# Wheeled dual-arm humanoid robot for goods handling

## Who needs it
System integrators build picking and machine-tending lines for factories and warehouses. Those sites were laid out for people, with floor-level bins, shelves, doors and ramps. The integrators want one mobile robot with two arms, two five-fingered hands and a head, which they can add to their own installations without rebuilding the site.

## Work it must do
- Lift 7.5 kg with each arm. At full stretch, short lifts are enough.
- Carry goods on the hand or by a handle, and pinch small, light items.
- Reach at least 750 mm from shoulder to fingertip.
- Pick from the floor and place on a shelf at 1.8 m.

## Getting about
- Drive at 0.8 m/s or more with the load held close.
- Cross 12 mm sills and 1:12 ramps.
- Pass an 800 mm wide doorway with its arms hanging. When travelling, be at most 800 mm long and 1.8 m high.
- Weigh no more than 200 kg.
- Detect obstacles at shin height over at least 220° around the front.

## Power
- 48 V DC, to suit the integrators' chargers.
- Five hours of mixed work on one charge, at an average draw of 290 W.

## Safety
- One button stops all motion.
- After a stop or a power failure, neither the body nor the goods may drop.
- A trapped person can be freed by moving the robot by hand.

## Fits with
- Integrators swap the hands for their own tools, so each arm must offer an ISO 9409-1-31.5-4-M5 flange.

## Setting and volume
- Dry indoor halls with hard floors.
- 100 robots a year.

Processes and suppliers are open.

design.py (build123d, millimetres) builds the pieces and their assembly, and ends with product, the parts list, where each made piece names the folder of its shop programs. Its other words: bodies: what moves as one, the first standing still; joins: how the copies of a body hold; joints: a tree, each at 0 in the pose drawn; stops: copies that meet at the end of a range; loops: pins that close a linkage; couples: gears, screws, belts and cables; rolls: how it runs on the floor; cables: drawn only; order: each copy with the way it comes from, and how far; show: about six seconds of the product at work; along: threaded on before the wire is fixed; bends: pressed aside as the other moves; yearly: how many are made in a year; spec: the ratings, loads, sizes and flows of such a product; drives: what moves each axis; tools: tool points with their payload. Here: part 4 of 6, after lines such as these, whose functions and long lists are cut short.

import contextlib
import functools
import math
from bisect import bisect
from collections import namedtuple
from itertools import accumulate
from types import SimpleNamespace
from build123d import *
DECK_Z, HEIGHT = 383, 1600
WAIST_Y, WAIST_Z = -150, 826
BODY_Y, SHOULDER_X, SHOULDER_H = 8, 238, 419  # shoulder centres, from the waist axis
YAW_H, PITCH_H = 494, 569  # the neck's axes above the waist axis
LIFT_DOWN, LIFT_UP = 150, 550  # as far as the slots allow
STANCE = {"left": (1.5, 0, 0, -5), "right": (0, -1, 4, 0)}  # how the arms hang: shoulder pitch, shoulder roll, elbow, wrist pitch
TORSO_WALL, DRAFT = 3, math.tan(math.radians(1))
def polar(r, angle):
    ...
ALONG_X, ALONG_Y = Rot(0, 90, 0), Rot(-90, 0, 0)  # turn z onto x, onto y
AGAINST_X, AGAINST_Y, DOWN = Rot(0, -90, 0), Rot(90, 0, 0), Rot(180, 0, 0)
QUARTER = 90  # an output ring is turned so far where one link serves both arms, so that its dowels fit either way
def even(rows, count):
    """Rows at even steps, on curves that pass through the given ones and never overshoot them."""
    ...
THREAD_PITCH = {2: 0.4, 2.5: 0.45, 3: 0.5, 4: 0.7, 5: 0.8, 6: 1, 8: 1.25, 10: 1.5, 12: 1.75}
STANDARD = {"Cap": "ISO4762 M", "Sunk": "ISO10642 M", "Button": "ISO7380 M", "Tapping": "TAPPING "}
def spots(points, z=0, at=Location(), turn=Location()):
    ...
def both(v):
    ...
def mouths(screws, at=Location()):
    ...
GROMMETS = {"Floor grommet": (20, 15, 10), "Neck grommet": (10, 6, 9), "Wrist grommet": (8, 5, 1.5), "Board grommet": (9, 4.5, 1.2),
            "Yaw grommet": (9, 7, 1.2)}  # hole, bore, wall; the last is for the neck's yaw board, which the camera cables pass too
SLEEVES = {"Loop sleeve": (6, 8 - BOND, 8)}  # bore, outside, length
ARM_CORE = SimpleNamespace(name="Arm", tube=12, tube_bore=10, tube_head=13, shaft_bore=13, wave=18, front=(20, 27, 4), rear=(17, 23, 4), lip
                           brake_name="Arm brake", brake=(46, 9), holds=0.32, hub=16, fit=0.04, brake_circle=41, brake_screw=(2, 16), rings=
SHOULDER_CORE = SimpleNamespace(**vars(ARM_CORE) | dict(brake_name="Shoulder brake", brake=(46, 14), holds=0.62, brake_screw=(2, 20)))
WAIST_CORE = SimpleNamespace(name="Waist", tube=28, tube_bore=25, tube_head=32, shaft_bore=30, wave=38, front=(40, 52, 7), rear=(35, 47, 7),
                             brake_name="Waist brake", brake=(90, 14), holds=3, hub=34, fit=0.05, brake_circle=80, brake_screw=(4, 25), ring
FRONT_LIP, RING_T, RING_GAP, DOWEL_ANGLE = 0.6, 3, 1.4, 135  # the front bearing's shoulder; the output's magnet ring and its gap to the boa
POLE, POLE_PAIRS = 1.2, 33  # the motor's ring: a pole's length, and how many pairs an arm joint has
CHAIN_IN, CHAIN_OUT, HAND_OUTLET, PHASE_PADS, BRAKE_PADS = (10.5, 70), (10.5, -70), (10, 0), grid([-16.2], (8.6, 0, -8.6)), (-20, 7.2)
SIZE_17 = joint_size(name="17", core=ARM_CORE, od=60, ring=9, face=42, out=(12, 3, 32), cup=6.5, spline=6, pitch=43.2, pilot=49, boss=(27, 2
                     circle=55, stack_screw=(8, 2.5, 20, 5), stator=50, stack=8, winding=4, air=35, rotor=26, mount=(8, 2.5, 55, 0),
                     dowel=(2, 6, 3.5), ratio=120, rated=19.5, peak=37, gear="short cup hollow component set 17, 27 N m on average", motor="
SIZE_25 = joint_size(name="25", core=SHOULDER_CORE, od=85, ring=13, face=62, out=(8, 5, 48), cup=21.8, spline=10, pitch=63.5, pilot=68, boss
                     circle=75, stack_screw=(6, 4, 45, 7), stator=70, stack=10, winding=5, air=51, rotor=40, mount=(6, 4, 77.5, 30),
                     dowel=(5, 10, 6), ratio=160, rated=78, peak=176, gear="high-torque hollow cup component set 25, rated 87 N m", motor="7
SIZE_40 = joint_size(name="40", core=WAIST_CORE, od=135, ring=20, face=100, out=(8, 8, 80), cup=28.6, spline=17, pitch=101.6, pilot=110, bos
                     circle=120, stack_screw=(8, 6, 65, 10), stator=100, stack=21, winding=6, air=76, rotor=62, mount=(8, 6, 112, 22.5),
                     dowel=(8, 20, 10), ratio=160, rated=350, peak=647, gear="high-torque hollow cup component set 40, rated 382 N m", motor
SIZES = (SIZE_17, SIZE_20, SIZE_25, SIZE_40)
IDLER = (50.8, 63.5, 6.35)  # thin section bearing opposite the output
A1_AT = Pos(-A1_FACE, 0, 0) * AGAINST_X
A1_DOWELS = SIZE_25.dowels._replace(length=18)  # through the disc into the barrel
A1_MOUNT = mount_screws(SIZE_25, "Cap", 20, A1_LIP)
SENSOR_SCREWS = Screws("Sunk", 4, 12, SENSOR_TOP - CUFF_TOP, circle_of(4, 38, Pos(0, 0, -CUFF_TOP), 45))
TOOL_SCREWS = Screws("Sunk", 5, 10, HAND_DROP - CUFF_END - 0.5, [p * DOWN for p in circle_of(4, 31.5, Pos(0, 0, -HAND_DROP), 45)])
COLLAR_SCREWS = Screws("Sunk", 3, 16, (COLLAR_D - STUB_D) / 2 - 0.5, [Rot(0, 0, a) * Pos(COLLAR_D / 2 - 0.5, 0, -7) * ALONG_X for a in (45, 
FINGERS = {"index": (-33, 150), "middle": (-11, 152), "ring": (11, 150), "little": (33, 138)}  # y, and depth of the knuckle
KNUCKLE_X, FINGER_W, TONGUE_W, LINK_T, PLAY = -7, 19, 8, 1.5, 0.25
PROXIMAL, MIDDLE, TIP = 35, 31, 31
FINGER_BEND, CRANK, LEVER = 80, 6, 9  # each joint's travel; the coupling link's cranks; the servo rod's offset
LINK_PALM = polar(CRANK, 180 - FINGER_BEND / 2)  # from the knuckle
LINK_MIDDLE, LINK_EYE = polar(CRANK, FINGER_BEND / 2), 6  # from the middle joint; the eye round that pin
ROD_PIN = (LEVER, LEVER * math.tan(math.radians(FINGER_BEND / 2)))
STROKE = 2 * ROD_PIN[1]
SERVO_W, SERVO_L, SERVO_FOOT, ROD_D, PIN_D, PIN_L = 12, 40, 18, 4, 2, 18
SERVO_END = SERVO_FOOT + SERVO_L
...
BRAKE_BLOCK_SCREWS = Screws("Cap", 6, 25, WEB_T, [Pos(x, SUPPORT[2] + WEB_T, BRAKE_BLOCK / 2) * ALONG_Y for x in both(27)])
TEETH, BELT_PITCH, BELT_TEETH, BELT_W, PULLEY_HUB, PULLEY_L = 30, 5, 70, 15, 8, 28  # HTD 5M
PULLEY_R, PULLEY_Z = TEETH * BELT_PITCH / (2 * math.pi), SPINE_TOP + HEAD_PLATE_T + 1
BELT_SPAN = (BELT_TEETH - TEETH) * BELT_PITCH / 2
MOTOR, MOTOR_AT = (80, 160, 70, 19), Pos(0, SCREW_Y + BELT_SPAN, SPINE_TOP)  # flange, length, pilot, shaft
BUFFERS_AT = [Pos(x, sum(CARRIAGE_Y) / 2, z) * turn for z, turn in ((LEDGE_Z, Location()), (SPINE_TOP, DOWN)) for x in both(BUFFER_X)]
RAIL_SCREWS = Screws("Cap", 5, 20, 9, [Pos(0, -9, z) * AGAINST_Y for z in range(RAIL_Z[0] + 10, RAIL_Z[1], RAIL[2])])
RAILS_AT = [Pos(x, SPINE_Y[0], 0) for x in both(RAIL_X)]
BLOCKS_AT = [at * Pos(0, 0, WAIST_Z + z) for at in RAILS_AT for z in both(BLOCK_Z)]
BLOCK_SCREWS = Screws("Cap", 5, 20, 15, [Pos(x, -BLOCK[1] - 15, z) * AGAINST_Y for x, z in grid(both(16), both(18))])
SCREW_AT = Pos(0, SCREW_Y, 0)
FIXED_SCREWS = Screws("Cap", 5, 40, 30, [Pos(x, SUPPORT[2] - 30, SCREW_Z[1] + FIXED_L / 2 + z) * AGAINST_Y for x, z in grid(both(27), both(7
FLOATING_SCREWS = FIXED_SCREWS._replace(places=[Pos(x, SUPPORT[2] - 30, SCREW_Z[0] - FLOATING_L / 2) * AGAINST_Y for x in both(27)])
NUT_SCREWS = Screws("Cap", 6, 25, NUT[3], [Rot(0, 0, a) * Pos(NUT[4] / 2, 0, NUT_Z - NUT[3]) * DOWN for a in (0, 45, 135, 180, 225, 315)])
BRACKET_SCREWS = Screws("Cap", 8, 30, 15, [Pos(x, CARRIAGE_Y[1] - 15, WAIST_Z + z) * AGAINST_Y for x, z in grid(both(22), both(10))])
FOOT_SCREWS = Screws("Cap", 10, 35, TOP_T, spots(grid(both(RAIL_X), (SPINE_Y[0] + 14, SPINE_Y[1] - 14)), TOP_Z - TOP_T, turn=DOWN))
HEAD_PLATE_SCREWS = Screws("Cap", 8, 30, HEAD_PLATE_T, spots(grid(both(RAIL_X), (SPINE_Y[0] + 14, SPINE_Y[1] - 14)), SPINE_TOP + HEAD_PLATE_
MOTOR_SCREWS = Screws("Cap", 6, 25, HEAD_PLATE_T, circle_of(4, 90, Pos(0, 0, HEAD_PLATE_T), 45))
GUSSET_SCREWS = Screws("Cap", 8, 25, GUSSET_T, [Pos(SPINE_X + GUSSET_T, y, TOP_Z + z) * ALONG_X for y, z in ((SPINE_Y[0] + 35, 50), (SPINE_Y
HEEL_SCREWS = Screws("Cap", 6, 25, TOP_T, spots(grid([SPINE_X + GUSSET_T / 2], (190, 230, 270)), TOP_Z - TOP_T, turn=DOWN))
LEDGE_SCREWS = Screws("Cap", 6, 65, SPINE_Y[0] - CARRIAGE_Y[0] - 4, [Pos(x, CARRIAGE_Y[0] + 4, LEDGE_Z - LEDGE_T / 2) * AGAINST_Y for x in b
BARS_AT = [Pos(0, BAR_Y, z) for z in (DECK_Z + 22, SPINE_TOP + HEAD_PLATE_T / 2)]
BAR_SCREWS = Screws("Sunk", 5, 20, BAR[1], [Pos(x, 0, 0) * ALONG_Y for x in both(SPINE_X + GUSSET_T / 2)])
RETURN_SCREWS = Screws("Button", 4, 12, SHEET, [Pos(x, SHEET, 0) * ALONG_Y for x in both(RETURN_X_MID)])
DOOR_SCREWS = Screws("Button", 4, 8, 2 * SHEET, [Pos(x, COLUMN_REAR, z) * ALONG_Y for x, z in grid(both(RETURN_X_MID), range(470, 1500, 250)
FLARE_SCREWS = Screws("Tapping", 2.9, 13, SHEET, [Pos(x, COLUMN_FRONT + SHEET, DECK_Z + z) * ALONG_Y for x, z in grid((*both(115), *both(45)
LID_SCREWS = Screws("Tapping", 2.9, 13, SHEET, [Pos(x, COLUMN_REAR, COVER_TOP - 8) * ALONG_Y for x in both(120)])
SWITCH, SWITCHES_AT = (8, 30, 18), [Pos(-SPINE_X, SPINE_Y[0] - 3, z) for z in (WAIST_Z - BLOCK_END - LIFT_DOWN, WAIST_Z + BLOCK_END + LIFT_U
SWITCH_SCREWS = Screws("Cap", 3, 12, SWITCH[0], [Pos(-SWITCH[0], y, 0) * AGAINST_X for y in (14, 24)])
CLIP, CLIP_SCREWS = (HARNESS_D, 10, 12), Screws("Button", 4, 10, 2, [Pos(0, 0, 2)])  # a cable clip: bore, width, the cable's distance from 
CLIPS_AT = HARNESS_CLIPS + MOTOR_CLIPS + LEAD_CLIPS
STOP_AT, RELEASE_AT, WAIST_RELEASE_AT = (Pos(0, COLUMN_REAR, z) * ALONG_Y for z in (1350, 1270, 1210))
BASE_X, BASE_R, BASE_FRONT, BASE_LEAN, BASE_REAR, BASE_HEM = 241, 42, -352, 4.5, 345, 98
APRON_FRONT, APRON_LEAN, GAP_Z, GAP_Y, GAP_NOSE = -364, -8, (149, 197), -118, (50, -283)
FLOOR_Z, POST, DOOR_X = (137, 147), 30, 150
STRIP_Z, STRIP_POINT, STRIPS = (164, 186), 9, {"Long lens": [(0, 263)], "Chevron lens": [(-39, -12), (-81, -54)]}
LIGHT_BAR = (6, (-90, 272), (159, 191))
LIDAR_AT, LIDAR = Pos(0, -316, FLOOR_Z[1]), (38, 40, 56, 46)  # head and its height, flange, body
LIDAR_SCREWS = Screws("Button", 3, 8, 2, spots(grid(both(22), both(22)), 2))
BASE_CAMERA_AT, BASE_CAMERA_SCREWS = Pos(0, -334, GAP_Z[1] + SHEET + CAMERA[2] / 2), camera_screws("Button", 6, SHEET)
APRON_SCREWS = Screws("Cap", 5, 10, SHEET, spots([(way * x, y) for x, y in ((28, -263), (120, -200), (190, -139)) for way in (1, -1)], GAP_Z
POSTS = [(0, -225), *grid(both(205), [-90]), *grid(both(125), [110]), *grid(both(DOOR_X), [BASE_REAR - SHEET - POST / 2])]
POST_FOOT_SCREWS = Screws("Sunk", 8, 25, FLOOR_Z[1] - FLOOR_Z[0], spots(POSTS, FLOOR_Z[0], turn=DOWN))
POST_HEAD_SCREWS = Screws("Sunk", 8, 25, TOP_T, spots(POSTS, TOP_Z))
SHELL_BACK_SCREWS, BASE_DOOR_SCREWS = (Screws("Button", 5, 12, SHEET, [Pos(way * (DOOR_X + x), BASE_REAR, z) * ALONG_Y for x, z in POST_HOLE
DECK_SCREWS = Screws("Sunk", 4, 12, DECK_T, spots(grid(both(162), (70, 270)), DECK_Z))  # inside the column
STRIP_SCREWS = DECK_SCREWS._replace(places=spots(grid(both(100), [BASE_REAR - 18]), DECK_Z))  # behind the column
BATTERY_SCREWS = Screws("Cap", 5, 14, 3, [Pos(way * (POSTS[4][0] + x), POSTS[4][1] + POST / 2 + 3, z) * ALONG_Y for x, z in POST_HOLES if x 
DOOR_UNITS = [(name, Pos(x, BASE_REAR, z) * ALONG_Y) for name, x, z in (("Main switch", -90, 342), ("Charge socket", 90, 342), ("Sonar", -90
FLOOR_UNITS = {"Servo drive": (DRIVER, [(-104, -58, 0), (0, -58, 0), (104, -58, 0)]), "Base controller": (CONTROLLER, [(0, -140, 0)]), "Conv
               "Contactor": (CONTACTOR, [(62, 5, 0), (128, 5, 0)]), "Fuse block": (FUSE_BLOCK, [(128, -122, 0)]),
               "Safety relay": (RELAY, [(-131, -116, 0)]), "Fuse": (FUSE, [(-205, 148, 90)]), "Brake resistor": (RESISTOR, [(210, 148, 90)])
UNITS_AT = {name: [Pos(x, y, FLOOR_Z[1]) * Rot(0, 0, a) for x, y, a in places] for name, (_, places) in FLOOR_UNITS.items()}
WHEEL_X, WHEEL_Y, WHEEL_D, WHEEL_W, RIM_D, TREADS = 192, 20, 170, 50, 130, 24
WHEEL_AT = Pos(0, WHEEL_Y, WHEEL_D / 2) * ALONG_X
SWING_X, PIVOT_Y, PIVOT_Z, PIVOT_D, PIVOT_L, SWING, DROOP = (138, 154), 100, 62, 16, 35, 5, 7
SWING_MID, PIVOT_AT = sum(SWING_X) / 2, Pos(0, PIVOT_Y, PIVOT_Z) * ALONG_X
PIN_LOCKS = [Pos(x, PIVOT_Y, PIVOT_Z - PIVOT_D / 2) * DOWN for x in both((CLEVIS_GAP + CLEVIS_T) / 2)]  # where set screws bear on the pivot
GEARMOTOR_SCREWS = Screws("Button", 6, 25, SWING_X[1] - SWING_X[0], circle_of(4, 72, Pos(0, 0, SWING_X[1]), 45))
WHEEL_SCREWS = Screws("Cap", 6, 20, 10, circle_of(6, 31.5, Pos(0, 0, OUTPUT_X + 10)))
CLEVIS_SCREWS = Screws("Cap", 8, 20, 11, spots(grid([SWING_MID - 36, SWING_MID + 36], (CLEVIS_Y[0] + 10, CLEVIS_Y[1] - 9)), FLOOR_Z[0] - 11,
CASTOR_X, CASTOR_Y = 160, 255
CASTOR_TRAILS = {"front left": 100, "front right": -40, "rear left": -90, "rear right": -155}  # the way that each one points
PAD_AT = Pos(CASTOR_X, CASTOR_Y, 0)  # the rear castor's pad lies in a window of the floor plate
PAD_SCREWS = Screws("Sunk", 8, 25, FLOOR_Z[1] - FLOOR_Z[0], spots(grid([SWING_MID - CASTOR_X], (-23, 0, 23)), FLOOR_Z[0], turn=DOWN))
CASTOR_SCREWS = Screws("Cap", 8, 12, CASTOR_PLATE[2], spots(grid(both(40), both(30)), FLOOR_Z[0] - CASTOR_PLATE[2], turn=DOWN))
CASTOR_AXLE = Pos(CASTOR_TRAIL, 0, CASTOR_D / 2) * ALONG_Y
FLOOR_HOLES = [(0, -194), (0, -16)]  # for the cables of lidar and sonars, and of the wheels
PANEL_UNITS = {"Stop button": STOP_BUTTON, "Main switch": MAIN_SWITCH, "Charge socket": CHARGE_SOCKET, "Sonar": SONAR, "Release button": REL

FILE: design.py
# ================================================================ the pieces
# Bought units are drawn by their outsides and mounting faces
SILVER, DARK, BLACK, BARE = "#c3c6ca paint", "#33353a paint", "#17181b paint", "aluminium"
CUTTING, STRONG, BENDING, STEEL, NYLON = "aluminium 6061-T6", "alloy steel 42CrMo4", "aluminium 5052-H32", "mild steel S235", "PA12"
PIECES = {}


def made(material, finish, *names):
    for name in names:
        PIECES[name] = {"folder": name.lower().replace(" ", "_"), "material": material, "finish": finish}


def bought(sold_as, material, finish, parts, threads=None, **words):
    """parts: the unit's pieces with their grams."""
    for name, grams in parts.items():
        PIECES[name] = {"bought": sold_as, "material": material, "finish": finish, "grams": grams, **words}
        if name in (threads or {}):
            PIECES[name]["threads"] = threads[name]


def rounded(vector, places=9):
    return [round(v, places) + 0 for v in vector]


def threads(places, d, depth, male=False, pitch=None):
    return [{"male": male, "d": d, "pitch": pitch or THREAD_PITCH[d], "from": rounded(p.position), "to": rounded((p * Pos(0, 0, -depth)).position)} for p in places]


def threads_for(screws, depth):
    return threads(mouths(screws), screws.d, depth)


def ball_bearing(name, size, grams):
    bought("sealed thin section ball bearing {} x {} x {}".format(*size), "bearing steel", "steel", {f"{name} outer ring": 0.65 * grams, f"{name} inner ring": 0.35 * grams})


made(CUTTING, SILVER, "Shoulder disc", "Shoulder barrel", "Left shoulder fork", "Right shoulder fork", "Shoulder cheek", "Arm tube", "Forearm outer", "Forearm inner", "Wrist fork", "Wrist cheek",
     "Left wrist cross", "Right wrist cross", "Hand adapter", "Waist drum", "Waist cheek", "Output hub", "Ear")
made(CUTTING, DARK, "Shoulder cap", "Shoulder plug", "Elbow ring", "Elbow cap", "Elbow plug", "Wrist plug", "Hand bracket", "Idler hub", "Wheel hub", "Swing arm", "Clevis")
made(CUTTING, BARE, "Elbow hub", "Carriage arm", "Torso floor", "Torso plate", "Torso shelf", "Neck pedestal", "Neck plate", "Neck post", "Head lever", "Spine", "Gusset", "Head plate", "Cover bar", "Buffer ledge",
     "Carriage", "Nut bracket", "Brake block", "Post", "Top plate", "Cover bracket")
made(BENDING, SILVER, "Column front", "Column back", "Base shell", "Apron", "Apron top", "Gap ceiling", "Gap wall", "Base door")
made(BENDING, "#2a2c30 paint", "Deck", "Deck strip")
made(BENDING, BARE, "Computer tray")
made(STEEL, BLACK, "Floor plate", "Castor pad")
made("stainless steel 304", "stainless steel", "Finger link")
made("ABS", SILVER, "Chest cover", "Back cover", "Column foot")
made("acrylic", "#bfe9fb plastic", "Long lens", "Chevron lens")
made(NYLON, SILVER, "Shoulder lid", "Neck sleeve", "Head frame", "Column cap", "Left palm", "Right palm", "Left hand back", "Right hand back")
made(NYLON, "#26282c plastic", "Knuckle", "Proximal phalanx", "Middle phalanx", "Fingertip", "Thumb", "Left thumb base", "Right thumb base")
made(NYLON, "#0c0d10 paint", "Head shell")
made("resin", "#0c0d10 tinted plastic", "Visor")
made("acetal (POM)", "black plastic", "Wrist bush")
made("rubber", "#26282c rubber", "Finger pad", "Left palm pad", "Right palm pad")
made("FR4", "green plastic", "Joint board")
for size in SIZES:
    outer, inner, spline, flex, wave, stator, rotor = size.grams
    made(CUTTING, BARE, *(f"{part} {size.name}" for part in ("Gear case", "Motor housing", "End shield", "Cable tube")))
    made(STRONG, "blackened steel", f"Rotor shaft {size.name}")
    bought(f"sealed crossed roller bearing with bolt holes, {size.core.tube_head} x {size.od} x {size.ring}", "bearing steel", "steel", {f"Output bearing outer {size.name}": outer, f"Output bearing inner {size.name}": inner},
           {f"Output bearing inner {size.name}": threads(size.out_holes, size.out[1], size.ring - 1) + threads_for(size.boss_screws, size.ring - 2)})
    bought(f"strain wave reducer, {size.gear}, {size.ratio}:1", "alloy steel", "steel", {f"Circular spline {size.name}": spline, f"Flexspline {size.name}": flex, f"Wave generator {size.name}": wave})
    bought(f"frameless servo motor {size.motor}", "steel", "copper", {f"Stator {size.name}": stator, f"Rotor {size.name}": rotor})
for core, (front, rear, ring) in ((ARM_CORE, (5, 4, 6)), (WAIST_CORE, (33, 29, 30))):
    ball_bearing(f"{core.name} front bearing", core.front, front)
    ball_bearing(f"{core.name} rear bearing", core.rear, rear)
    bought(f"magnetic encoder ring {core.rings[2]}, multipole, {POLE} mm poles", "steel", "dark grey plastic", {f"{core.name} motor ring": ring})
    bought(f"magnetic encoder ring {core.rings[0]}, two poles", "steel", "dark grey plastic", {f"{core.name} output ring": ring / 2})
    bought("NBR lip seal {} x {} x {}".format(core.tube, *core.seal), "rubber NBR", "black rubber", {f"{core.name} shaft seal": round(ring / 12, 1)})
for core, grams in ((ARM_CORE, 66), (SHOULDER_CORE, 108), (WAIST_CORE, 380)):
    bought("spring-applied brake {} x {}, {} N m, 24 V".format(*core.brake, core.holds), "steel", "black steel", {core.brake_name: grams, f"{core.brake_name} disc": grams / 6})
ball_bearing("Idler", IDLER, 45)
ball_bearing("Waist idler", WAIST_IDLER, 310)
bought("hollow servo drive with read heads for two magnetic rings, 48 V 25 A, brake output and release input, CAN", "FR4", "green plastic", {"Waist drive": 70})
bought("six-axis force sensor 50 x 15.5, 300 N, 20 N m, 9 to 60 V, CAN, flange ISO 9409-1-31.5-4-M5", "aluminium", "aluminium", {"Force sensor": 85}, {"Force sensor": threads_for(SENSOR_SCREWS, 7) + threads_for(TOOL_SCREWS, 7)})
bought("micro linear servo actuator 12 x 12 x 40, 16 mm stroke, 130 N, 8 V, self-locking, with pivot hole and rod eye", "aluminium", "black plastic", {"Finger servo": 17, "Finger servo rod": 3})
bought("micro servo 12 x 24 x 19, 0.5 N m, 8 V, with metal gears and cross horn", "plastic", "black plastic", {"Swing servo": 11, "Swing servo spline": 1}, {"Swing servo spline": threads_for(HORN_SCREWS, 6)})
bought("slim micro servo 11.5 x 10 x 33, 0.9 N m, 8 V, with metal gears and straight horn", "plastic", "black plastic", {"Flex servo": 11, "Flex servo spline": 1}, {"Flex servo spline": threads_for(HORN_SCREWS, 6)})
bought("six-channel servo controller module, 48 V in, 8 V 4 A out, CAN", "FR4", "green plastic", {"Hand board": 7})
bought("angled M8 connector, 4 poles, 60 V 4 A", "brass", "chrome", {"Hand plug": 9})
bought("embedded computer, 12 cores, 275 TOPS, 12 V 60 W, VESA 100", "aluminium", "black paint", {"Computer": 1400}, {"Computer": threads_for(COMPUTER_SCREWS, 9)})
bought("fan with threaded frame, 60 square, 12 V 2 W", "plastic", "black plastic", {"Fan": 64}, {"Fan": threads_for(FAN_SCREWS, FAN[1])})
bought("fused power distributor 48 V 30 A, with converter 24 V to 12 V 10 A", "aluminium", "grey paint", {"Distributor": 300})
bought("RGB-D camera 90 x 25 x 25, 5 V 3 W", "aluminium", "#1d2330 paint", {"Depth camera": 72}, {"Depth camera": threads_for(camera_screws("Cap", 0, 0), 6) + threads_for(camera_screws("Cap", 0, 0, True), 6)})
bought("monocular camera module, 5 V 1 W", "aluminium", "#1d2330 paint", {"Eye camera": 14}, {"Eye camera": threads_for(EYE_SCREWS, 6.5)})
bought("profile rail and carriage 20, standard, 980 long, two carriages, 17.8 kN", "bearing steel", "ground steel", {"Rail": 2160, "Rail block": 300}, {"Rail block": threads_for(BLOCK_SCREWS, 6)})
bought("ball screw and nut 20 x 10, thread 892 long, keyed ends, hexagon 8 on the top end", "bearing steel", "bright steel", {"Ball screw": 2250, "Ball nut": 340})
bought("ball screw support bearing unit BK15 with lock nut", "steel", "black steel", {"Fixed support": 520, "Fixed support sleeve": 55})
bought("ball screw support bearing unit BF15", "steel", "black steel", {"Floating support": 380, "Floating support sleeve": 25})
bought("power-off holding brake 52 x 32, 3 N m, 24 V 10 W, keyed hub 10", "steel", "black steel", {"Lift brake": 360, "Lift brake disc": 60}, {"Lift brake": threads_for(LIFT_BRAKE_SCREWS, 12)})
bought("servo motor 80 flange, 48 V 750 W, 2.4 N m, with 3 N m brake and multi-turn encoder", "steel", "black paint", {"Lift motor": 3400, "Lift motor shaft": 220}, {"Lift motor": threads_for(MOTOR_SCREWS, 12)})
for name, bore in (("Screw pulley", DRIVE_END), ("Motor pulley", MOTOR[3])):
    bought(f"timing pulley HTD 5M, 30 teeth, 15 mm belt, bore {bore}, keyway", "aluminium 6061", "aluminium", {name: 92}, {name: threads([Pos(0, 16.5, PULLEY_HUB / 2) * ALONG_Y], 5, 16.5 - bore / 2)})
bought("timing belt round-tooth 5 mm, 15 wide, endless, 350 long, 70 teeth", "rubber", "black rubber", {"Belt": 18}, flexible=True)
bought("rubber buffer 20 x 30, M6 stud", "rubber", "black rubber", {"Buffer": 18}, {"Buffer": threads([Location()], 6, 12, True)})
bought("inductive proximity switch, flat, 4 mm range, 24 V", "plastic", "yellow plastic", {"Limit switch": 12})
bought("self-adhesive strip brush, nylon bristles, 38 wide", "felt", "black felt", {"Slot brush": 30}, flexible=True)
for (name, unit), (sold_as, finish, grams) in zip(PANEL_UNITS.items(), (("emergency stop switch, one-piece, for a 22.3 hole, two NC contacts, 24 V 3 A", "red plastic", 56), ("battery main switch, 22 mm hole, 60 V 100 A", "red plastic", 70),
                                                                         ("panel charging socket M24, 60 V 20 A", "black plastic", 40), ("ultrasonic sensor M18, 24 V", "black plastic", 30),
                                                                         ("flush push button, momentary, one-piece, for a 22.3 hole, 48 V 15 A", "yellow plastic", 35))):
    bought(sold_as, "pa6", finish, {name: grams, f"{name} nut": 4}, {name: threads([Location()], unit[0], 13, True, 1.5), f"{name} nut": threads([Pos(0, 0, -SHEET)], unit[0], 5, pitch=1.5)})
bought("lithium battery pack 48 V 40 Ah in a steel case, with protection, thermistor, fused charge port and mounting ears", "steel", "#27476e paint", {"Battery": 13000})
for name, sold_as, grams in (("Servo drive", "servo drive 48 V 20 A, 60 A peak, with brake output, dynamic braking, safe torque off, CAN", 260), ("Base controller", "mobile base controller, 24 V 15 W, CAN and Ethernet", 650), ("Converter", "DC/DC converter 48 V to 24 V 400 W", 450),
                             ("Contactor", "DC contactor 100 A with precharge, 24 V coil", 190), ("Safety relay", "two-channel safety relay, 24 V", 190), ("Fuse", "fuse holder with fuse, 60 A 58 V", 60), ("Fuse block", "fuse block, three feeds, ten fuses of 2 to 30 A, 58 V, with a 15 A blocking diode and a hybrid power, signal and Ethernet socket", 90),
                             ("Brake resistor", "shunt regulator with brake resistor, 56 V 100 W", 240)):
    bought(sold_as, "aluminium", "grey paint", {name: grams})
bought("2D lidar, 360 degrees, 25 m, 24 V 3 W", "plastic", "#3a3d44 plastic", {"Lidar": 130})
bought("LED light bar with diffuser, 362 x 32, 24 V 6 W, self-adhesive", "acrylic", "white plastic", {"Light bar": 75})
bought("servo gearmotor 48 V 400 W, planetary 25:1, with encoder and parking brake", "steel", "black paint", {"Gearmotor": 3900, "Gearmotor flange": 450},
       {"Gearmotor": threads_for(GEARMOTOR_SCREWS, 13), "Gearmotor flange": threads_for(WHEEL_SCREWS, 13)})
bought("solid treaded tyre 170 x 50, bore 130", "rubber", "#55585e rubber", {"Tyre": 520})
bought("swivel castor for mobile robots, wheel 100 x 32 polyurethane, 137 high, 150 kg", "steel", "zinc steel", {"Castor plate": 380, "Castor fork": 420, "Castor wheel": 220})
PIECES["Castor wheel"].update(material="polyurethane", finish="#8a8d94 plastic")
bought("hexagon standoff M4 x 15, male and female", "brass", "nickel", {"Standoff": 5}, {"Standoff": threads([Location()], 4, STANDOFF[2], True) + threads_for(FLANK_SCREWS, 10)})
for name, long in (("Finger pin", PIN_L), ("Link pin", TONGUE_W)):
    bought(f"hardened dowel pin ISO 8734 {PIN_D} x {long}", "bearing steel", "ground steel", {name: round(0.025 * long, 2)})
for name, (hole, bore, wall) in GROMMETS.items():
    bought(f"rubber grommet for a {hole} hole in a {wall} wall, bore {bore}", "rubber", "black rubber", {name: round(hole / 8, 1)})
for name, (bore, outside, long) in SLEEVES.items():
    bought(f"rubber cable sleeve {bore} x {round(outside)}, cut {long} long", "rubber", "black rubber", {name: round(0.001 * (outside ** 2 - bore ** 2) * long, 2)})
bought("P-clip 11, nylon, for an M4 screw", "pa6", "black plastic", {"Cable clip": 1})
bought("rubber blanking plug for a 20 hole in a 2 wall", "rubber", "black rubber", {"Crank plug": 1.8})
bought("wrapped flanged bush 16 x 18 x 8, flange 24 x 1, with grease pockets", "bronze", "bronze", {"Pivot bush": 5})
PIECES.update({"Pivot pin": {"bought": "ISO2338 16x35"}, "Washer": {"bought": "ISO7089 M4"}, "Clinch nut": {"bought": "CLINCH M4"}, "Set screw": {"bought": "ISO4026 M5x6"},
               "Insert": {"bought": "INSERT M3x6"}})


# ================================================================ the plan: where each copy lies, what it moves with, and how it goes in
X, Y, Z = Vector(1, 0, 0), Vector(0, 1, 0), Vector(0, 0, 1)
HERE = Location()


class Plan:
    """Limbs and wheels are laid out on the left; with side = -1 they land on the right."""

    def __init__(self):
        self.side, self.places, self.bodies, self.order = 1, {}, {"base": []}, []
        self.joins, self.joints, self.couples, self.drives, self.loops, self.stops, self.bends, self.cables, self.tools = ([] for _ in range(9))

    def point(self, at, spot=(0, 0, 0)):
        x, y, z = (at * Pos(*spot)).position
        return Vector(self.side * x, y, z)

    def way(self, at, way):
        return self.point(at, way) - self.point(at)

    def land(self, at, even=Y):
        """even: the axis across which a piece is symmetric, or across which its twin is mirrored."""
        x, z = (self.way(at, axis) * (self.side if axis == even else 1) for axis in (X, Z))
        return Plane(self.point(at), x, z).location

    def copy(self, piece, body, at, even=Y):
        self.places.setdefault(piece, []).append(self.land(at, even))
        name = f"{piece}-{len(self.places[piece])}"
        self.bodies.setdefault(body, []).append(name)
        return name

    def step(self, copies, at, way, travel):
        self.order.append({"put": copies, "from": rounded(self.way(at, way)), "travel": travel})

    def fit(self, piece, body, at=HERE, way=Z, travel=60, even=Y, **joins):
        """One piece goes in from `way`; joins: press=..., glue=..., weld=... name what it is joined to."""
        name = self.copy(piece, body, at, even)
        self.step([name], at, way, travel)
        for kind, others in joins.items():
            self.joins += [[name, other, kind] for other in ([others] if isinstance(others, str) else others)]
        return name

    def unit(self, parts, at=HERE, way=Z, travel=60, even=Y):
        """The parts of a bought unit, with their bodies, go in together."""
        names = [self.copy(piece, body, at, even) for piece, body in parts.items()]
        self.step(names, at, way, travel)
        return names

    def screw(self, screws, body, at=HERE, travel=None):
        size = f"{screws.d}x{screws.length}"
        piece, steps = f"{screws.head} screw {'M' * (screws.head != 'Tapping')}{size}", {}
        PIECES[piece] = {"bought": STANDARD[screws.head] + size, "finish": "zinc steel"}
        for place in screws.places:
            steps.setdefault(tuple(rounded(self.way(at * place, Z), 5)), []).append(self.copy(piece, body, at * place))
        self.order += [{"put": names, "from": list(way), "travel": travel or screws.length + 3} for way, names in steps.items()]

    def pin(self, dowels, body, at, **join):
        piece = f"Dowel {dowels.d}x{dowels.length}"
        PIECES[piece] = {"bought": f"hardened dowel pin ISO 8734 {dowels.d} x {dowels.length}", "material": "bearing steel", "finish": "ground steel", "grams": round(0.0062 * dowels.d ** 2 * dowels.length, 2)}
        for place in dowels.places:
            self.fit(piece, body, at * place * Pos(0, 0, -dowels.sunk), travel=dowels.sunk + 2, **join)

    @contextlib.contextmanager
    def aside(self, name, at=HERE, way=Z, travel=100):
        """What is fitted within is built aside, and then goes in as one."""
        outer, self.order = self.order, []
        yield
        outer.append({"group": name, "steps": self.order})
        self.order = outer
        self.step(["@" + name], at, way, travel)

    def hinge(self, name, on, moves, at, axis=Z, span=None, **words):
        self.joints.append({"name": name, "type": "hinge", "on": on, "moves": moves, "at": rounded(self.point(at)), "axis": rounded(self.way(at, axis) * self.side), **({"range": list(span)} if span else {}), **words})

    def slide(self, name, on, moves, at, axis, span):
        self.joints.append({"name": name, "type": "slide", "on": on, "moves": moves, "at": rounded(self.point(at)), "axis": rounded(self.way(at, axis)), "range": list(span)})

    def drive(self, joint, by, rated, peak, speed, brake=True):
        self.drives.append({"joint": joint, "by": by, "rated": rated, "peak": peak, "speed": speed, "brake": brake})

    def run(self, body, at, *points):
        """A stretch of cable on one body."""
        return [(body, self.point(at, p)) for p in points]

    def cable(self, d, *runs, finish="black rubber"):
        given, stations = sum(runs, []), []
        for (body, a), (other, b) in zip(given, given[1:]):  # long legs on one body run straight
            straight = body == other and (b - a).length > 200
            stations += [(body, a), *[(body, a + (b - a).normalized() * far) for far in (60, (b - a).length - 60) if straight]]
        stations.append(given[-1])
        path = [p for _, p in stations]
        legs = [(b - a).normalized() / (b - a).length for a, b in zip(path, path[1:])]
        ways = [(a + b).normalized() for a, b in zip([legs[0], *legs], [*legs, legs[-1]])]
        self.cables.append({"d": d, "finish": finish, "through": [[body, rounded(p, 2), rounded(w, 3)] for (body, p), w in zip(stations, ways)]})

    def pair(self, d, across, *runs):
        """Two single cores side by side."""
        for way in (1, -1):
            self.cable(d, [(body, p + across * (way * 0.55 * d)) for body, p in sum(runs, [])])

    def loom(self, across, *runs):
        """The cores of a joint chain, in two layers that lie along `across` at the middle of their way."""
        stations = sum(runs, [])
        path, middle = [p for _, p in stations], len(stations) // 2
        ways = [(b - a).normalized() for a, b in zip([path[0], *path], [*path[1:], path[-1]])]
        sides = {}
        for k, before in [(k, k - 1) for k in range(middle, len(path))] + [(k, k + 1) for k in range(middle - 1, -1, -1)]:
            last = sides.get(before, across)
            sides[k] = (last - ways[k] * last.dot(ways[k])).normalized()
        for d, u, v, finish in LOOM:
            self.cable(d, [(body, p + sides[k] * u + ways[k].cross(sides[k]) * v) for k, (body, p) in enumerate(stations)], finish=finish)


# A chain's cores (diameter, place in the bundle, colour): two of 0.6 mm2 in ETFE for each pole of the 48 V, and the twisted CAN pair.
# They are threaded with their contacts crimped on, and then clicked into the plug's housing.
LOOM = (*[(1.3, u, v, finish) for u, finish in ((-1.45, "red rubber"), (-0.15, "black rubber")) for v in both(0.65)], (1.6, 1.3, 0, "black rubber"))
plan = Plan()


def bearing(name, outer_body, inner_body, at, way, shaft=None, bore=None, travel=60):
    """Both rings go in together, pressed on the shaft, into the bore, or both."""
    outer, inner = plan.unit({f"{name} outer ring": outer_body, f"{name} inner ring": inner_body}, at, way, travel)
    plan.joins += [[ring, mate, "press"] for ring, mate in ((inner, shaft), (outer, bore)) if mate]
    return outer, inner


def joint_module(name, s, at, case, output, span, speed, axis=Z, carried=False, turn=0, travel=100, dowels=None, grommet="Board grommet"):
    """A module between two links. carried: its case is on the moving link; turn: how far the output stands turned about the axis."""
    at, axis, side, plan.side = plan.land(at), axis * plan.side, plan.side, 1  # the same module serves both sides
    core, rotor, n, out = s.core, f"{name} rotor", s.name, at * Rot(0, 0, turn * axis.Z)
    with plan.aside(f"{name} module", at, -Z, travel + s.rear):  # its faces are sealed with flange sealant, and its screws tightened while the gear is turned
        housing = plan.fit(f"Motor housing {n}", case, at)
        stator = plan.fit(f"Stator {n}", case, at, glue=housing)
        with plan.aside(f"{name} rotor set", at):
            shaft = plan.fit(f"Rotor shaft {n}", rotor, at)
            magnets = plan.fit(f"Rotor {n}", rotor, at, glue=shaft)
            plan.fit(f"{core.name} shaft seal", rotor, at * Pos(0, 0, s.spline_z), -Z, 10, press=shaft)
            outer, _ = bearing(f"{core.name} front bearing", case, rotor, at * Pos(0, 0, s.housing_z + FRONT_LIP), -Z, shaft)
        plan.joins.append([outer, housing, "glue"])
        shield = plan.fit(f"End shield {n}", case, at, press=housing)
        outer, _ = bearing(f"{core.name} rear bearing", case, rotor, at * Pos(0, 0, s.rear - core.rear[2]), Z, shaft)
        plan.joins.append([outer, shield, "glue"])
        _, disc = plan.unit({core.brake_name: case, f"{core.brake_name} disc": rotor}, at * Pos(0, 0, s.rear))
        plan.joins.append([disc, shaft, "press"])
        plan.fit(f"{core.name} motor ring", rotor, at * Pos(0, 0, s.ring_z), glue=shaft)
        wave = plan.fit(f"Wave generator {n}", rotor, at, -Z, press=shaft)
        plan.fit(f"Circular spline {n}", case, at, -Z)
        plan.fit(f"Gear case {n}", case, at, -Z)
        with plan.aside(f"{name} output set", at, -Z, s.ring_z + 10):
            ring = plan.copy(f"Output bearing inner {n}", output, out)
            plan.step([plan.copy(f"Output bearing outer {n}", case, at), ring], at, Z, 60)
            flex = plan.fit(f"Flexspline {n}", output, out)
            plan.screw(s.boss_screws, output, out)
            tube = plan.fit(f"Cable tube {n}", output, at, travel=s.ring_z, press=ring)
        plan.screw(s.stack_screws, case, at)
        plan.fit(f"{core.name} output ring", output, at * Pos(0, 0, s.ring_z - RING_T), glue=tube)
        drive = plan.fit("Waist drive" if core is WAIST_CORE else "Joint board", case, at * Pos(0, 0, s.board_z))
        plan.screw(s.board_screws, case, at)
        if core is not WAIST_CORE:
            plan.fit(grommet, case, at * Pos(*board(s)), travel=8, snap=drive)  # it grips the chain, whose twist stays in the tube
        plan.pin(dowels or s.dowels, output, out, press=ring)
    plan.hinge(name, *((output, case) if carried else (case, output)), at, axis, span)
    plan.hinge(rotor, case, rotor, at, axis)
    plan.couples.append({"follows": rotor, "drive": name, "ratio": s.ratio if carried else -s.ratio, "between": [wave, flex], "unit": True})
    plan.drive(name, [stator, magnets], s.rated, s.peak, speed)
    (hole, r), grown = core.lead, core.board[0] / ARM_CORE.board[0]
    for k, (x, y) in enumerate(PHASE_PADS):  # the motor's and the brake's leads are soldered in, bedded in silicone in the end shield's hole, and stay with the module
        u, v = polar(0.26 * hole, 60 + 120 * k)
        plan.cable(round(0.43 * hole, 1), plan.run(case, at, (u - r, v, s.stack_z + s.stack + s.winding), (u - r, v, s.rear), (u - r, v + 0.2 * y, s.board_z), board(s, grown * x - 2.5, 0.65 * grown * y, 2.2), board(s, grown * x, grown * y)))
    x, y = (grown * v for v in BRAKE_PADS)
    plan.cable(1.2, plan.run(case, at, (x, y / 2, s.board_z - 4), board(s, x, y / 2), board(s, x, 0.75 * y, 1.8), board(s, x, y)))
    plan.side = side
    return housing


def board(s, x=0, y=0, over=0):
    """A point on the back of a module's drive board."""
    return x, y, s.board_z + s.core.board[1] + over


def socket(s, mouth):
    """The last stretch of a lead, into a socket of the board."""
    r, angle = mouth
    return board(s, *polar(r - 4, angle), 2.3), board(s, *polar(r, angle), 1.4)


def from_notch(s):
    """Up the notch of brake and board, and across the board into its socket."""
    return board(s, -21.3, -1.5, -2.5), board(s, -19.5, -1.5, 1.8), board(s, -14, -1, 3), board(s, -4, 2.5, 3), *socket(s, CHAIN_IN)


def through(s, case, output, at, aside=0):
    """From a socket of a module's board through its grommet and tube to the output face. aside: off the axis, to leave room for other cables."""
    x, y = polar(2, CHAIN_OUT[1])
    return (plan.run(case, at, *socket(s, CHAIN_OUT)[::-1], board(s, x + aside, y, 2.2), *(board(s, aside, over=z) for z in (-1.5, -8, -14)))
            + plan.run(output, at, (aside, 0, s.ring + 8), (aside, 0, 7), (aside, 0, 2)))


# ---------------------------------------------------------------- base
def fit_wheel(side):
    arm, wheel, middle = f"{side} swing arm", f"{side} wheel", Pos(SWING_MID, 0, 0)
    with plan.aside(f"{side} drive", HERE, -Z, 150):
        lever = plan.fit("Swing arm", arm, middle, even=X)
        for x, turn in zip(SWING_X, (DOWN, HERE)):
            plan.fit("Pivot bush", arm, PIVOT_AT * Pos(0, 0, x) * turn, press=lever)
        motor = plan.unit({"Gearmotor": arm, "Gearmotor flange": wheel}, WHEEL_AT, -Z)
        plan.screw(GEARMOTOR_SCREWS, arm, WHEEL_AT)
        clevis = plan.fit("Clevis", "base", middle, even=X)
        plan.fit("Pivot pin", "base", PIVOT_AT * Pos(0, 0, SWING_MID - PIVOT_L / 2))
        for at in PIN_LOCKS:
            plan.fit("Set screw", "base", middle * at * Pos(0, 0, 6), travel=12)
        hub = plan.fit("Wheel hub", wheel, WHEEL_AT)
        plan.screw(WHEEL_SCREWS, wheel, WHEEL_AT)
        tyre = plan.fit("Tyre", wheel, WHEEL_AT * Pos(0, 0, WHEEL_X), glue=hub)
        plan.fit("Castor pad", arm, PAD_AT, -Z, 30)
        plan.screw(PAD_SCREWS, arm, PAD_AT)
    plan.screw(CLEVIS_SCREWS, "base")
    plan.hinge(f"{side} suspension", "base", arm, PIVOT_AT * Pos(0, 0, SWING_MID), -Z, (-DROOP, SWING), holds_by="load")
    plan.stops += [{"joint": f"{side} suspension", "at": SWING, "between": [lever, "Floor plate-1"]}, {"joint": f"{side} suspension", "at": -DROOP, "between": [lever, clevis]}]
    plan.hinge(wheel, arm, wheel, WHEEL_AT * Pos(0, 0, WHEEL_X))
    plan.drive(wheel, motor, 20, 55, round(math.degrees(1000 / (WHEEL_D / 2))))
    return [wheel, tyre]


def fit_castor(name, trail):
    end, side = name.split()
    fork, wheel, carrier = f"{name} castor", f"{name} castor wheel", "base" if end == "front" else f"{side} swing arm"
    at = Pos(CASTOR_X if side == "left" else -CASTOR_X, -CASTOR_Y if end == "front" else CASTOR_Y, 0)
    turned_at = at * Rot(0, 0, trail)
    parts = [plan.copy("Castor plate", carrier, at), plan.copy("Castor fork", fork, turned_at), plan.copy("Castor wheel", wheel, turned_at * CASTOR_AXLE)]
    plan.step(parts, HERE, -Z, 60)
    plan.screw(CASTOR_SCREWS, carrier, at)
    plan.hinge(fork, carrier, fork, at * Pos(0, 0, 118))
    plan.hinge(wheel, fork, wheel, turned_at * CASTOR_AXLE)


def fit_in_panel(name, at, body="base", wall=SHEET):
    plan.fit(name, body, at)
    plan.fit(f"{name} nut", body, at * Pos(0, 0, SHEET - wall), -Z)


def each_side():
    for side, plan.side in (("left", 1), ("right", -1)):
        yield side
    plan.side = 1


def build_base():
    floor = plan.fit("Floor plate", "base")
    for at in spots(FLOOR_HOLES, FLOOR_Z[1]):
        plan.fit("Floor grommet", "base", at, travel=20, snap=floor)
    for x, y in POSTS:
        plan.fit("Post", "base", Pos(x, y, 0))
    plan.screw(POST_FOOT_SCREWS, "base")
    wheels = [fit_wheel(side) for side in each_side()]
    for name, trail in CASTOR_TRAILS.items():
        fit_castor(name, trail)
    for name, (size, _) in FLOOR_UNITS.items():
        for at in UNITS_AT[name]:
            plan.fit(name, "base", at)
            plan.screw(unit_screws(size), "base", at)
    plan.fit("Lidar", "base", LIDAR_AT)
    plan.screw(LIDAR_SCREWS, "base", LIDAR_AT)
    with plan.aside("shell", travel=300):  # TIG welded, dressed, then painted
        top = plan.fit("Apron top", "base")
        apron = plan.fit("Apron", "base", way=-Y, travel=260, weld=top)
        wall = plan.fit("Gap wall", "base", weld=top)
        ceiling = plan.fit("Gap ceiling", "base", weld=wall)
        shell = plan.fit("Base shell", "base", travel=120, weld=[apron, ceiling])
        plan.fit("Depth camera", "base", BASE_CAMERA_AT, Y)
        plan.screw(BASE_CAMERA_SCREWS, "base", BASE_CAMERA_AT)
        for _ in each_side():
            bar = plan.fit("Light bar", "base", Pos(BASE_X - SHEET - LIGHT_BAR[0] / 2, 0, 0), -X, 30, X, glue=shell)
            for name, stretches in STRIPS.items():
                for start, _ in stretches:
                    plan.fit(name, "base", Pos(BASE_X - SHEET / 2, start, 0), X, 20, X, glue=bar)
    plan.screw(APRON_SCREWS, "base", travel=TOP_Z - GAP_Z[0] + 20)
    plan.screw(SHELL_BACK_SCREWS, "base")
    return wheels

# ---------------------------------------------------------------- column
def build_lift():
    with plan.aside("column frame", travel=60):
        plan.fit("Spine", "base")
        for rail, blocks in zip(RAILS_AT, (BLOCKS_AT[:2], BLOCKS_AT[2:])):
            plan.fit("Rail", "base", rail, -Y)
            plan.screw(RAIL_SCREWS, "base", rail)
            for at in blocks:
                plan.fit("Rail block", "carriage", at, travel=SPINE_TOP - at.position.Z + 60)
        with plan.aside("screw set", way=-Y):
            screw, nut = plan.unit({"Ball screw": "lift screw", "Ball nut": "carriage"}, SCREW_AT)
            plan.fit("Nut bracket", "carriage", travel=800)
            plan.screw(NUT_SCREWS, "carriage", SCREW_AT)
            for name, way in (("Fixed support", Z), ("Floating support", -Z)):
                _, sleeve = plan.unit({name: "base", f"{name} sleeve": "lift screw"}, SCREW_AT, way, 100)
                plan.joins.append([sleeve, screw, "press"])
            with plan.aside("screw brake", way=-Z, travel=60):
                plan.fit("Brake block", "base", LIFT_BRAKE_AT)
                _, disc = plan.unit({"Lift brake": "base", "Lift brake disc": "lift screw"}, LIFT_BRAKE_AT, -Z)
                plan.screw(LIFT_BRAKE_SCREWS, "base", LIFT_BRAKE_AT)
            plan.joins.append([disc, screw, "press"])
        plan.screw(FIXED_SCREWS, "base", SCREW_AT)
        plan.screw(FLOATING_SCREWS, "base", SCREW_AT)
        plan.screw(BRAKE_BLOCK_SCREWS, "base", LIFT_BRAKE_AT)
        carriage = plan.fit("Carriage", "carriage", way=-Y)
        for at in BLOCKS_AT:
            plan.screw(BLOCK_SCREWS, "carriage", at)
        plan.screw(BRACKET_SCREWS, "carriage")
        plan.fit("Buffer ledge", "base", way=-Y)
        plan.screw(LEDGE_SCREWS, "base")
        plan.fit("Head plate", "base")
        plan.screw(HEAD_PLATE_SCREWS, "base")
        buffers = [plan.fit("Buffer", "base", at, travel=20) for at in BUFFERS_AT]
        motor = plan.unit({"Lift motor": "base", "Lift motor shaft": "lift motor"}, MOTOR_AT, -Z)
        plan.screw(MOTOR_SCREWS, "base", MOTOR_AT)
        pulleys = []
        for name, body, y, bore in (("Motor pulley", "lift motor", SCREW_Y + BELT_SPAN, MOTOR[3]), ("Screw pulley", "lift screw", SCREW_Y, DRIVE_END)):
            at = Pos(0, y, PULLEY_Z)
            pulleys.append(plan.fit(name, body, at))
            plan.fit("Set screw", body, at * Pos(0, bore / 2 + 6, PULLEY_HUB / 2) * ALONG_Y, travel=20)
        belt = plan.copy("Belt", "base", SCREW_AT * Pos(0, 0, PULLEY_Z + (PULLEY_HUB + PULLEY_L) / 2))
        plan.order.append({"put": [belt], "in_place": "wound"})
        for at in SWITCHES_AT:
            plan.fit("Limit switch", "base", at, -X)
            plan.screw(SWITCH_SCREWS, "base", at)
        for at in CLIPS_AT:
            plan.fit("Cable clip", "base", at, travel=20)
            plan.screw(CLIP_SCREWS, "base", at)
        for _ in each_side():
            plan.fit("Gusset", "base", Pos(SPINE_X + GUSSET_T / 2, 0, 0), X, even=X)
            plan.screw(GUSSET_SCREWS, "base")
        plan.fit("Top plate", "base", way=-Z)
        plan.screw(FOOT_SCREWS, "base")
        for _ in each_side():
            plan.screw(HEEL_SCREWS, "base")
    plan.screw(POST_HEAD_SCREWS, "base")
    plan.slide("lift", "base", "carriage", Pos(0, SCREW_Y, WAIST_Z), Z, (-LIFT_DOWN, LIFT_UP))
    plan.stops += [{"joint": "lift", "at": -LIFT_DOWN, "between": [carriage, buffers[0]]}, {"joint": "lift", "at": LIFT_UP, "between": [carriage, buffers[2]]}]
    plan.hinge("lift screw", "base", "lift screw", SCREW_AT * Pos(0, 0, SCREW_Z[1]))
    plan.hinge("lift motor", "base", "lift motor", MOTOR_AT)
    plan.couples += [{"follows": "lift screw", "drive": "lift", "ratio": -360 / LEAD, "between": [screw, nut], "unit": True}, {"follows": "lift motor", "drive": "lift screw", "between": pulleys, "belt": belt}]
    plan.drive("lift", motor, 1300, 3900, 200)
    plan.fit("Deck", "base", way=-Y, travel=BASE_REAR)
    plan.screw(DECK_SCREWS, "base")
    plan.fit("Deck strip", "base", way=Y)
    plan.screw(STRIP_SCREWS, "base")
    plan.fit("Cover bar", "base", BARS_AT[0], Y)
    plan.screw(BAR_SCREWS, "base", BARS_AT[0])
    with plan.aside("column cover", travel=HEIGHT - DECK_Z):
        cover = plan.fit("Column front", "base")
        for at in mouths(DOOR_SCREWS):
            plan.fit("Clinch nut", "base", at * DOWN, travel=10, press=cover)
        brushes = [plan.fit("Slot brush", "base", Pos(x, COLUMN_FRONT + SHEET, 0), Y, 20, glue=cover) for x in (SLOT_X, -SLOT_X)]
        plan.fit("Column foot", "base", way=-Y)
        plan.screw(FLARE_SCREWS, "base")
    plan.fit("Cover bar", "base", BARS_AT[1], travel=80)
    plan.screw(BAR_SCREWS, "base", BARS_AT[1])
    for at in BARS_AT:
        plan.screw(RETURN_SCREWS, "base", at)
    return brushes


def close_up():
    plan.fit("Crank plug", "base", Pos(0, SCREW_Y, HEIGHT - 1), travel=20, snap=plan.fit("Column cap", "base"))
    with plan.aside("column door", way=Y):
        plan.fit("Column back", "base")
        fit_in_panel("Stop button", STOP_AT)
        fit_in_panel("Release button", RELEASE_AT)
        fit_in_panel("Release button", WAIST_RELEASE_AT)
    plan.screw(DOOR_SCREWS, "base")
    plan.screw(LID_SCREWS, "base")
    plan.fit("Battery", "base", way=Y, travel=330)
    plan.screw(BATTERY_SCREWS, "base")
    with plan.aside("base door", way=Y):
        plan.fit("Base door", "base")
        for name, at in DOOR_UNITS:
            fit_in_panel(name, at)
    plan.screw(BASE_DOOR_SCREWS, "base")


# ---------------------------------------------------------------- waist, torso and head
WAIST = Pos(0, WAIST_Y, WAIST_Z)
NECK = WAIST * SPINE_AT
HEAD = NECK * Pos(0, 0, PITCH_H)
SHOULDER = NECK * Pos(SHOULDER_X, 0, SHOULDER_H)


def build_waist(brushes):
    drum = plan.fit("Waist drum", "torso", WAIST)
    joint_module("waist", SIZE_40, WAIST * WAIST_AT, "torso", "carriage", (0, 115), 30, carried=True)
    plan.screw(WAIST_MOUNT, "torso", WAIST * WAIST_AT)
    _, ring = bearing("Waist idler", "torso", "carriage", WAIST * ALONG_X * Pos(0, 0, DRUM_X - WAIST_IDLER[2]), Z, bore=drum)
    plan.fit("Idler hub", "carriage", WAIST * ALONG_X, press=ring)
    plan.fit("Output hub", "carriage", WAIST * AGAINST_X)
    for _, screws, brush in zip(each_side(), (IDLER_SCREWS, OUTPUT_SCREWS), brushes):
        plan.bends.append([brush, plan.fit("Carriage arm", "carriage", WAIST, X, even=Z)])
        plan.screw(screws, "carriage", WAIST)
        plan.fit("Waist cheek", "carriage", WAIST, X, even=Z)
        plan.screw(COVER_SCREWS, "carriage", WAIST)
    plan.side = 1


def build_torso():
    with plan.aside("torso frame"):
        plan.fit("Torso floor", "torso", WAIST)
        plan.fit("Distributor", "torso", WAIST * HUB_UNIT_AT)
        plan.screw(unit_screws(HUB_UNIT), "torso", WAIST * HUB_UNIT_AT)
        for _ in each_side():
            plan.fit("Torso plate", "torso", NECK)
            plan.screw(PLATE_SCREWS, "torso", NECK)
    plan.screw(DRUM_SCREWS, "torso", WAIST)
    for side in each_side():
        pitch = STANCE[side][0]
        joint_module(f"{side} shoulder pitch", SIZE_25, SHOULDER * A1_AT, "torso", f"{side} shoulder", (-60 - pitch, 180 - pitch), 79, turn=pitch + QUARTER, dowels=A1_DOWELS)
        plan.screw(A1_MOUNT, "torso", SHOULDER * A1_AT, 45)
    with plan.aside("shelf set", way=-Y, travel=200):
        plan.fit("Torso shelf", "torso", WAIST)
        plan.fit("Depth camera", "torso", WAIST * CHEST_CAMERA_AT)
        plan.screw(CHEST_CAMERA_SCREWS, "torso", WAIST * CHEST_CAMERA_AT)
        with plan.aside("pedestal set"):
            plan.fit("Neck pedestal", "torso", NECK)
            joint_module("neck yaw", SIZE_17, NECK * YAW_AT, "torso", "neck", both(80), 90, -Z, grommet="Yaw grommet")
            plan.screw(YAW_MOUNT, "torso", NECK * YAW_AT)
        plan.screw(PEDESTAL_SCREWS, "torso", NECK)
    for _ in each_side():
        plan.screw(SHELF_SCREWS, "torso", NECK)
    for at in ANGLES_AT:
        plan.fit("Cover bracket", "torso", WAIST * at, travel=20)
        plan.screw(ANGLE_SCREWS, "torso", WAIST * at)
    with plan.aside("chest set", way=-Y, travel=160):
        plan.fit("Chest cover", "torso", WAIST)
        fit_in_panel("Stop button", WAIST * CHEST_STOP_AT, "torso", TORSO_WALL)
    for at in ANGLES_AT:
        plan.screw(CHEST_SCREWS, "torso", WAIST * at)
    with plan.aside("computer set", way=Y, travel=65):
        plan.fit("Computer tray", "torso", WAIST)
        plan.fit("Computer", "torso", WAIST * COMPUTER_AT, -Y)
        plan.screw(COMPUTER_SCREWS, "torso", WAIST * COMPUTER_AT)
        for at in FANS_AT:
            plan.fit("Fan", "torso", WAIST * at)
            plan.screw(FAN_SCREWS, "torso", WAIST * at)
    for _ in each_side():
        plan.screw(TRAY_SCREWS, "torso", NECK)
    flanks = [NECK * turn * at for turn, at in zip(SIDES, FLANK_AT)]
    for at in flanks:
        plan.fit("Standoff", "torso", at, travel=12)
    plan.fit("Back cover", "torso", WAIST, Y, 240)
    plan.screw(BACK_COVER_SCREWS, "torso", WAIST)
    for at in flanks:
        plan.screw(FLANK_SCREWS, "torso", at)


def build_head():
    with plan.aside("neck set"):
        plan.fit("Neck plate", "neck", HEAD)
        post = plan.fit("Neck post", "neck", HEAD)
        plan.fit("Neck grommet", "neck", HEAD * Pos(POST_X, 0, -POST_CABLE_H) * AGAINST_X, travel=15, snap=post)
        plan.screw(POST_SCREWS, "neck", HEAD)
    plan.screw(YAW_SCREWS, "neck", HEAD * YAW_BELOW)
    joint_module("neck pitch", SIZE_17, HEAD * PITCH_AT, "neck", "head", both(30), 90, -Z, travel=20)
    plan.screw(PITCH_MOUNT, "neck", HEAD * PITCH_AT)
    plan.fit("Head lever", "head", HEAD, X)
    plan.screw(PITCH_SCREWS, "head", HEAD * PITCH_AT)
    plan.fit("Neck sleeve", "neck", HEAD, travel=160)
    plan.screw(SLEEVE_SCREWS, "neck", HEAD)
    with plan.aside("head set"):
        frame = plan.fit("Head frame", "head", HEAD)
        for name, at, screws in (("Depth camera", HEAD_CAMERA_AT, HEAD_CAMERA_SCREWS), ("Eye camera", EYE_AT, EYE_SCREWS)):
            plan.fit(name, "head", HEAD * at, -Y)
            plan.screw(screws, "head", HEAD * at)
        for _ in each_side():
            plan.fit("Insert", "head", HEAD * EAR_AT, travel=10, press=frame)
            plan.fit("Ear", "head", HEAD * EAR_AT)
            plan.screw(EAR_SCREWS, "head", HEAD * EAR_AT)
    for at in BRIDGE_SCREWS.places:
        plan.fit("Washer", "head", HEAD * at * Pos(0, 0, -WASHER[2]), travel=10)
    plan.screw(BRIDGE_SCREWS, "head", HEAD)
    plan.fit("Visor", "head", HEAD, -Y, 120, glue=frame)
    plan.fit("Head shell", "head", HEAD, Y, 100)
    plan.screw(SHELL_SCREWS, "head", HEAD)


# ---------------------------------------------------------------- arms and hands
def build_finger(name, hand, at):
    case, rod, first, second, link = (f"{name} {part}" for part in ("servo", "rod", "proximal", "middle", "link"))
    middle, tip = at * Pos(0, 0, -PROXIMAL), at * Pos(0, 0, -PROXIMAL - MIDDLE)

    def pin(piece, body, frame, spot, **join):
        long = PIN_L if piece == "Finger pin" else TONGUE_W
        plan.fit(piece, body, frame * Pos(spot[0], -long / 2, spot[1]) * ALONG_Y, travel=22, **join)

    with plan.aside(name, at, X, 40):
        proximal = plan.fit("Proximal phalanx", first, at)
        plan.fit("Finger link", link, at * LINK_AT, X, 50)
        lug = plan.fit("Knuckle", hand, at)
        phalanx = plan.fit("Middle phalanx", second, middle, -Z)
        pin("Link pin", hand, at, LINK_PALM, glue=lug)
        pin("Link pin", second, middle, LINK_MIDDLE, glue=phalanx)
        pin("Finger pin", first, at, (0, 0), glue=proximal)
        pin("Finger pin", first, middle, (0, 0), glue=proximal)
        end = plan.fit("Fingertip", second, tip, -Z)
        pin("Finger pin", second, tip, (0, 0), glue=[end, phalanx])
        for place, piece in ((middle * MIDDLE_PAD_AT, phalanx), (tip * TIP_PAD_AT, end)):
            plan.fit("Finger pad", second, place, travel=6, glue=piece)
        servo = plan.unit({"Finger servo": case, "Finger servo rod": rod}, at, X)
        pin("Finger pin", hand, at, SERVO_PIVOT, glue=lug)
        pin("Finger pin", rod, at, ROD_PIN, press=servo[1])
    plan.hinge(f"{name} servo pin", hand, case, at * Pos(SERVO_PIVOT[0], 0, SERVO_PIVOT[1]), Y)
    plan.slide(name, case, rod, at * Pos(LEVER, 0, SERVO_FOOT), -Z, (0, round(STROKE, 2)))
    plan.stops += [{"joint": name, "at": end, "between": servo[::-1]} for end in (0, round(STROKE, 2))]
    plan.drive(name, servo, 70, 130, 38)
    plan.hinge(f"{name} knuckle", hand, first, at, Y)
    plan.hinge(f"{name} middle joint", first, second, middle, Y)
    plan.hinge(f"{name} link pin", hand, link, at * Pos(LINK_PALM[0], 0, LINK_PALM[1]), Y)
    across = rounded(plan.way(at, Y))
    plan.loops += [{"between": [link, second], "at": rounded(plan.point(middle, (LINK_MIDDLE[0], 0, LINK_MIDDLE[1]))), "axis": across},
                   {"between": [first, rod], "at": rounded(plan.point(at, (ROD_PIN[0], 0, ROD_PIN[1]))), "axis": across}]


def build_hand(side, at):
    hand, twin, root, thumb = f"{side} hand", side.title(), f"{side} thumb base", f"{side} thumb"
    swing = at * THUMB_AT * Rot(0, 0, THUMB_SWING)
    flex = swing * THUMB_FLEX
    with plan.aside(f"{side} hand set", at, -Z, 40):
        palm = plan.fit(f"{twin} palm", hand, at, even=X)
        plan.fit(f"{twin} palm pad", hand, at, -X, even=X, glue=palm)
        plan.fit("Hand board", hand, at * Pos(*(sum(span) / 2 for span in HAND_BOARD)), X, glue=palm)  # foam tape
        plan.fit("Hand plug", hand, at * HAND_PLUG_AT, glue=palm)
        with plan.aside(f"{side} thumb set", at, X, 60):
            body = plan.fit("Thumb", thumb, flex)
            tip = flex * Pos(0, 0, -THUMB_L) * Rot(0, 0, -90)
            end = plan.fit("Fingertip", thumb, tip, -Z)
            plan.fit("Finger pad", thumb, tip * TIP_PAD_AT, travel=6, glue=end)
            plan.fit("Finger pin", thumb, flex * Pos(-PIN_L / 2, 0, -THUMB_L) * ALONG_X, travel=22, glue=[end, body])
            flexer = [plan.copy("Flex servo", thumb, flex), plan.copy("Flex servo spline", root, flex * FLEX_HORN)]
            plan.step(flexer, flex, X, 30)
            fork = plan.copy(f"{twin} thumb base", root, swing, X)
            plan.step([fork], flex, Y, 30)
            plan.pin(FLEX_PIN, root, flex, glue=fork)
            plan.screw(HORN_SCREWS, root, flex * FLEX_HORN)
            swinger = [plan.copy("Swing servo", hand, at * THUMB_AT, X), plan.copy("Swing servo spline", root, swing)]
            plan.step(swinger, swing, -Z, 8)
            plan.screw(HORN_SCREWS, root, swing, 30)
            plan.joins.append([flexer[0], body, "glue"])
        plan.joins.append([swinger[0], palm, "glue"])
        plan.pin(SWING_PIN, hand, at, glue=palm)
        for finger, (y, depth) in FINGERS.items():
            build_finger(f"{side} {finger}", hand, at * Pos(KNUCKLE_X, y, -depth))
        plan.fit(f"{twin} hand back", hand, at, X, even=X)
        plan.screw(BACK_SCREWS, hand, at)
    plan.screw(COLLAR_SCREWS, hand, at)
    plan.hinge(f"{side} thumb swing", hand, root, swing, -Z, (0, 80))
    plan.hinge(f"{side} thumb flex", root, thumb, flex, X, (-20, 16))
    plan.drive(f"{side} thumb swing", swinger, 0.25, 0.5, 260, False)
    plan.drive(f"{side} thumb flex", flexer, 0.45, 0.9, 260, False)
    for y, depth in FINGERS.values():
        plan.pair(1, plan.way(at, X), plan.run(hand, at, (6, 3 + y / 4, -76), (6, max(y, -14), max(-82, SERVO_END + 3 - depth)), (5.5, max(y, -27), SERVO_END - depth)))
    plan.pair(1, plan.way(at, Z), plan.run(hand, at, (6, -10, -72), (8, -15, -76), (4, -20, -78), (-3, -22, -78)))
    plan.pair(1, plan.way(at, Z), plan.run(hand, at, (6, -10, -60), (8, -20, -62), (6, -40, -62)), plan.run(thumb, flex, (9, 0, -14), (7.5, 0, -20)))
    # The arm's rated load is carried on the palm or hooked in the self-locking fingers; a fingertip presses with 10 N at most, for pinching light goods.
    plan.tools.append({"on": palm, "at": rounded(plan.point(at, (-25, 0, -100))), "payload_kg": 7.5})
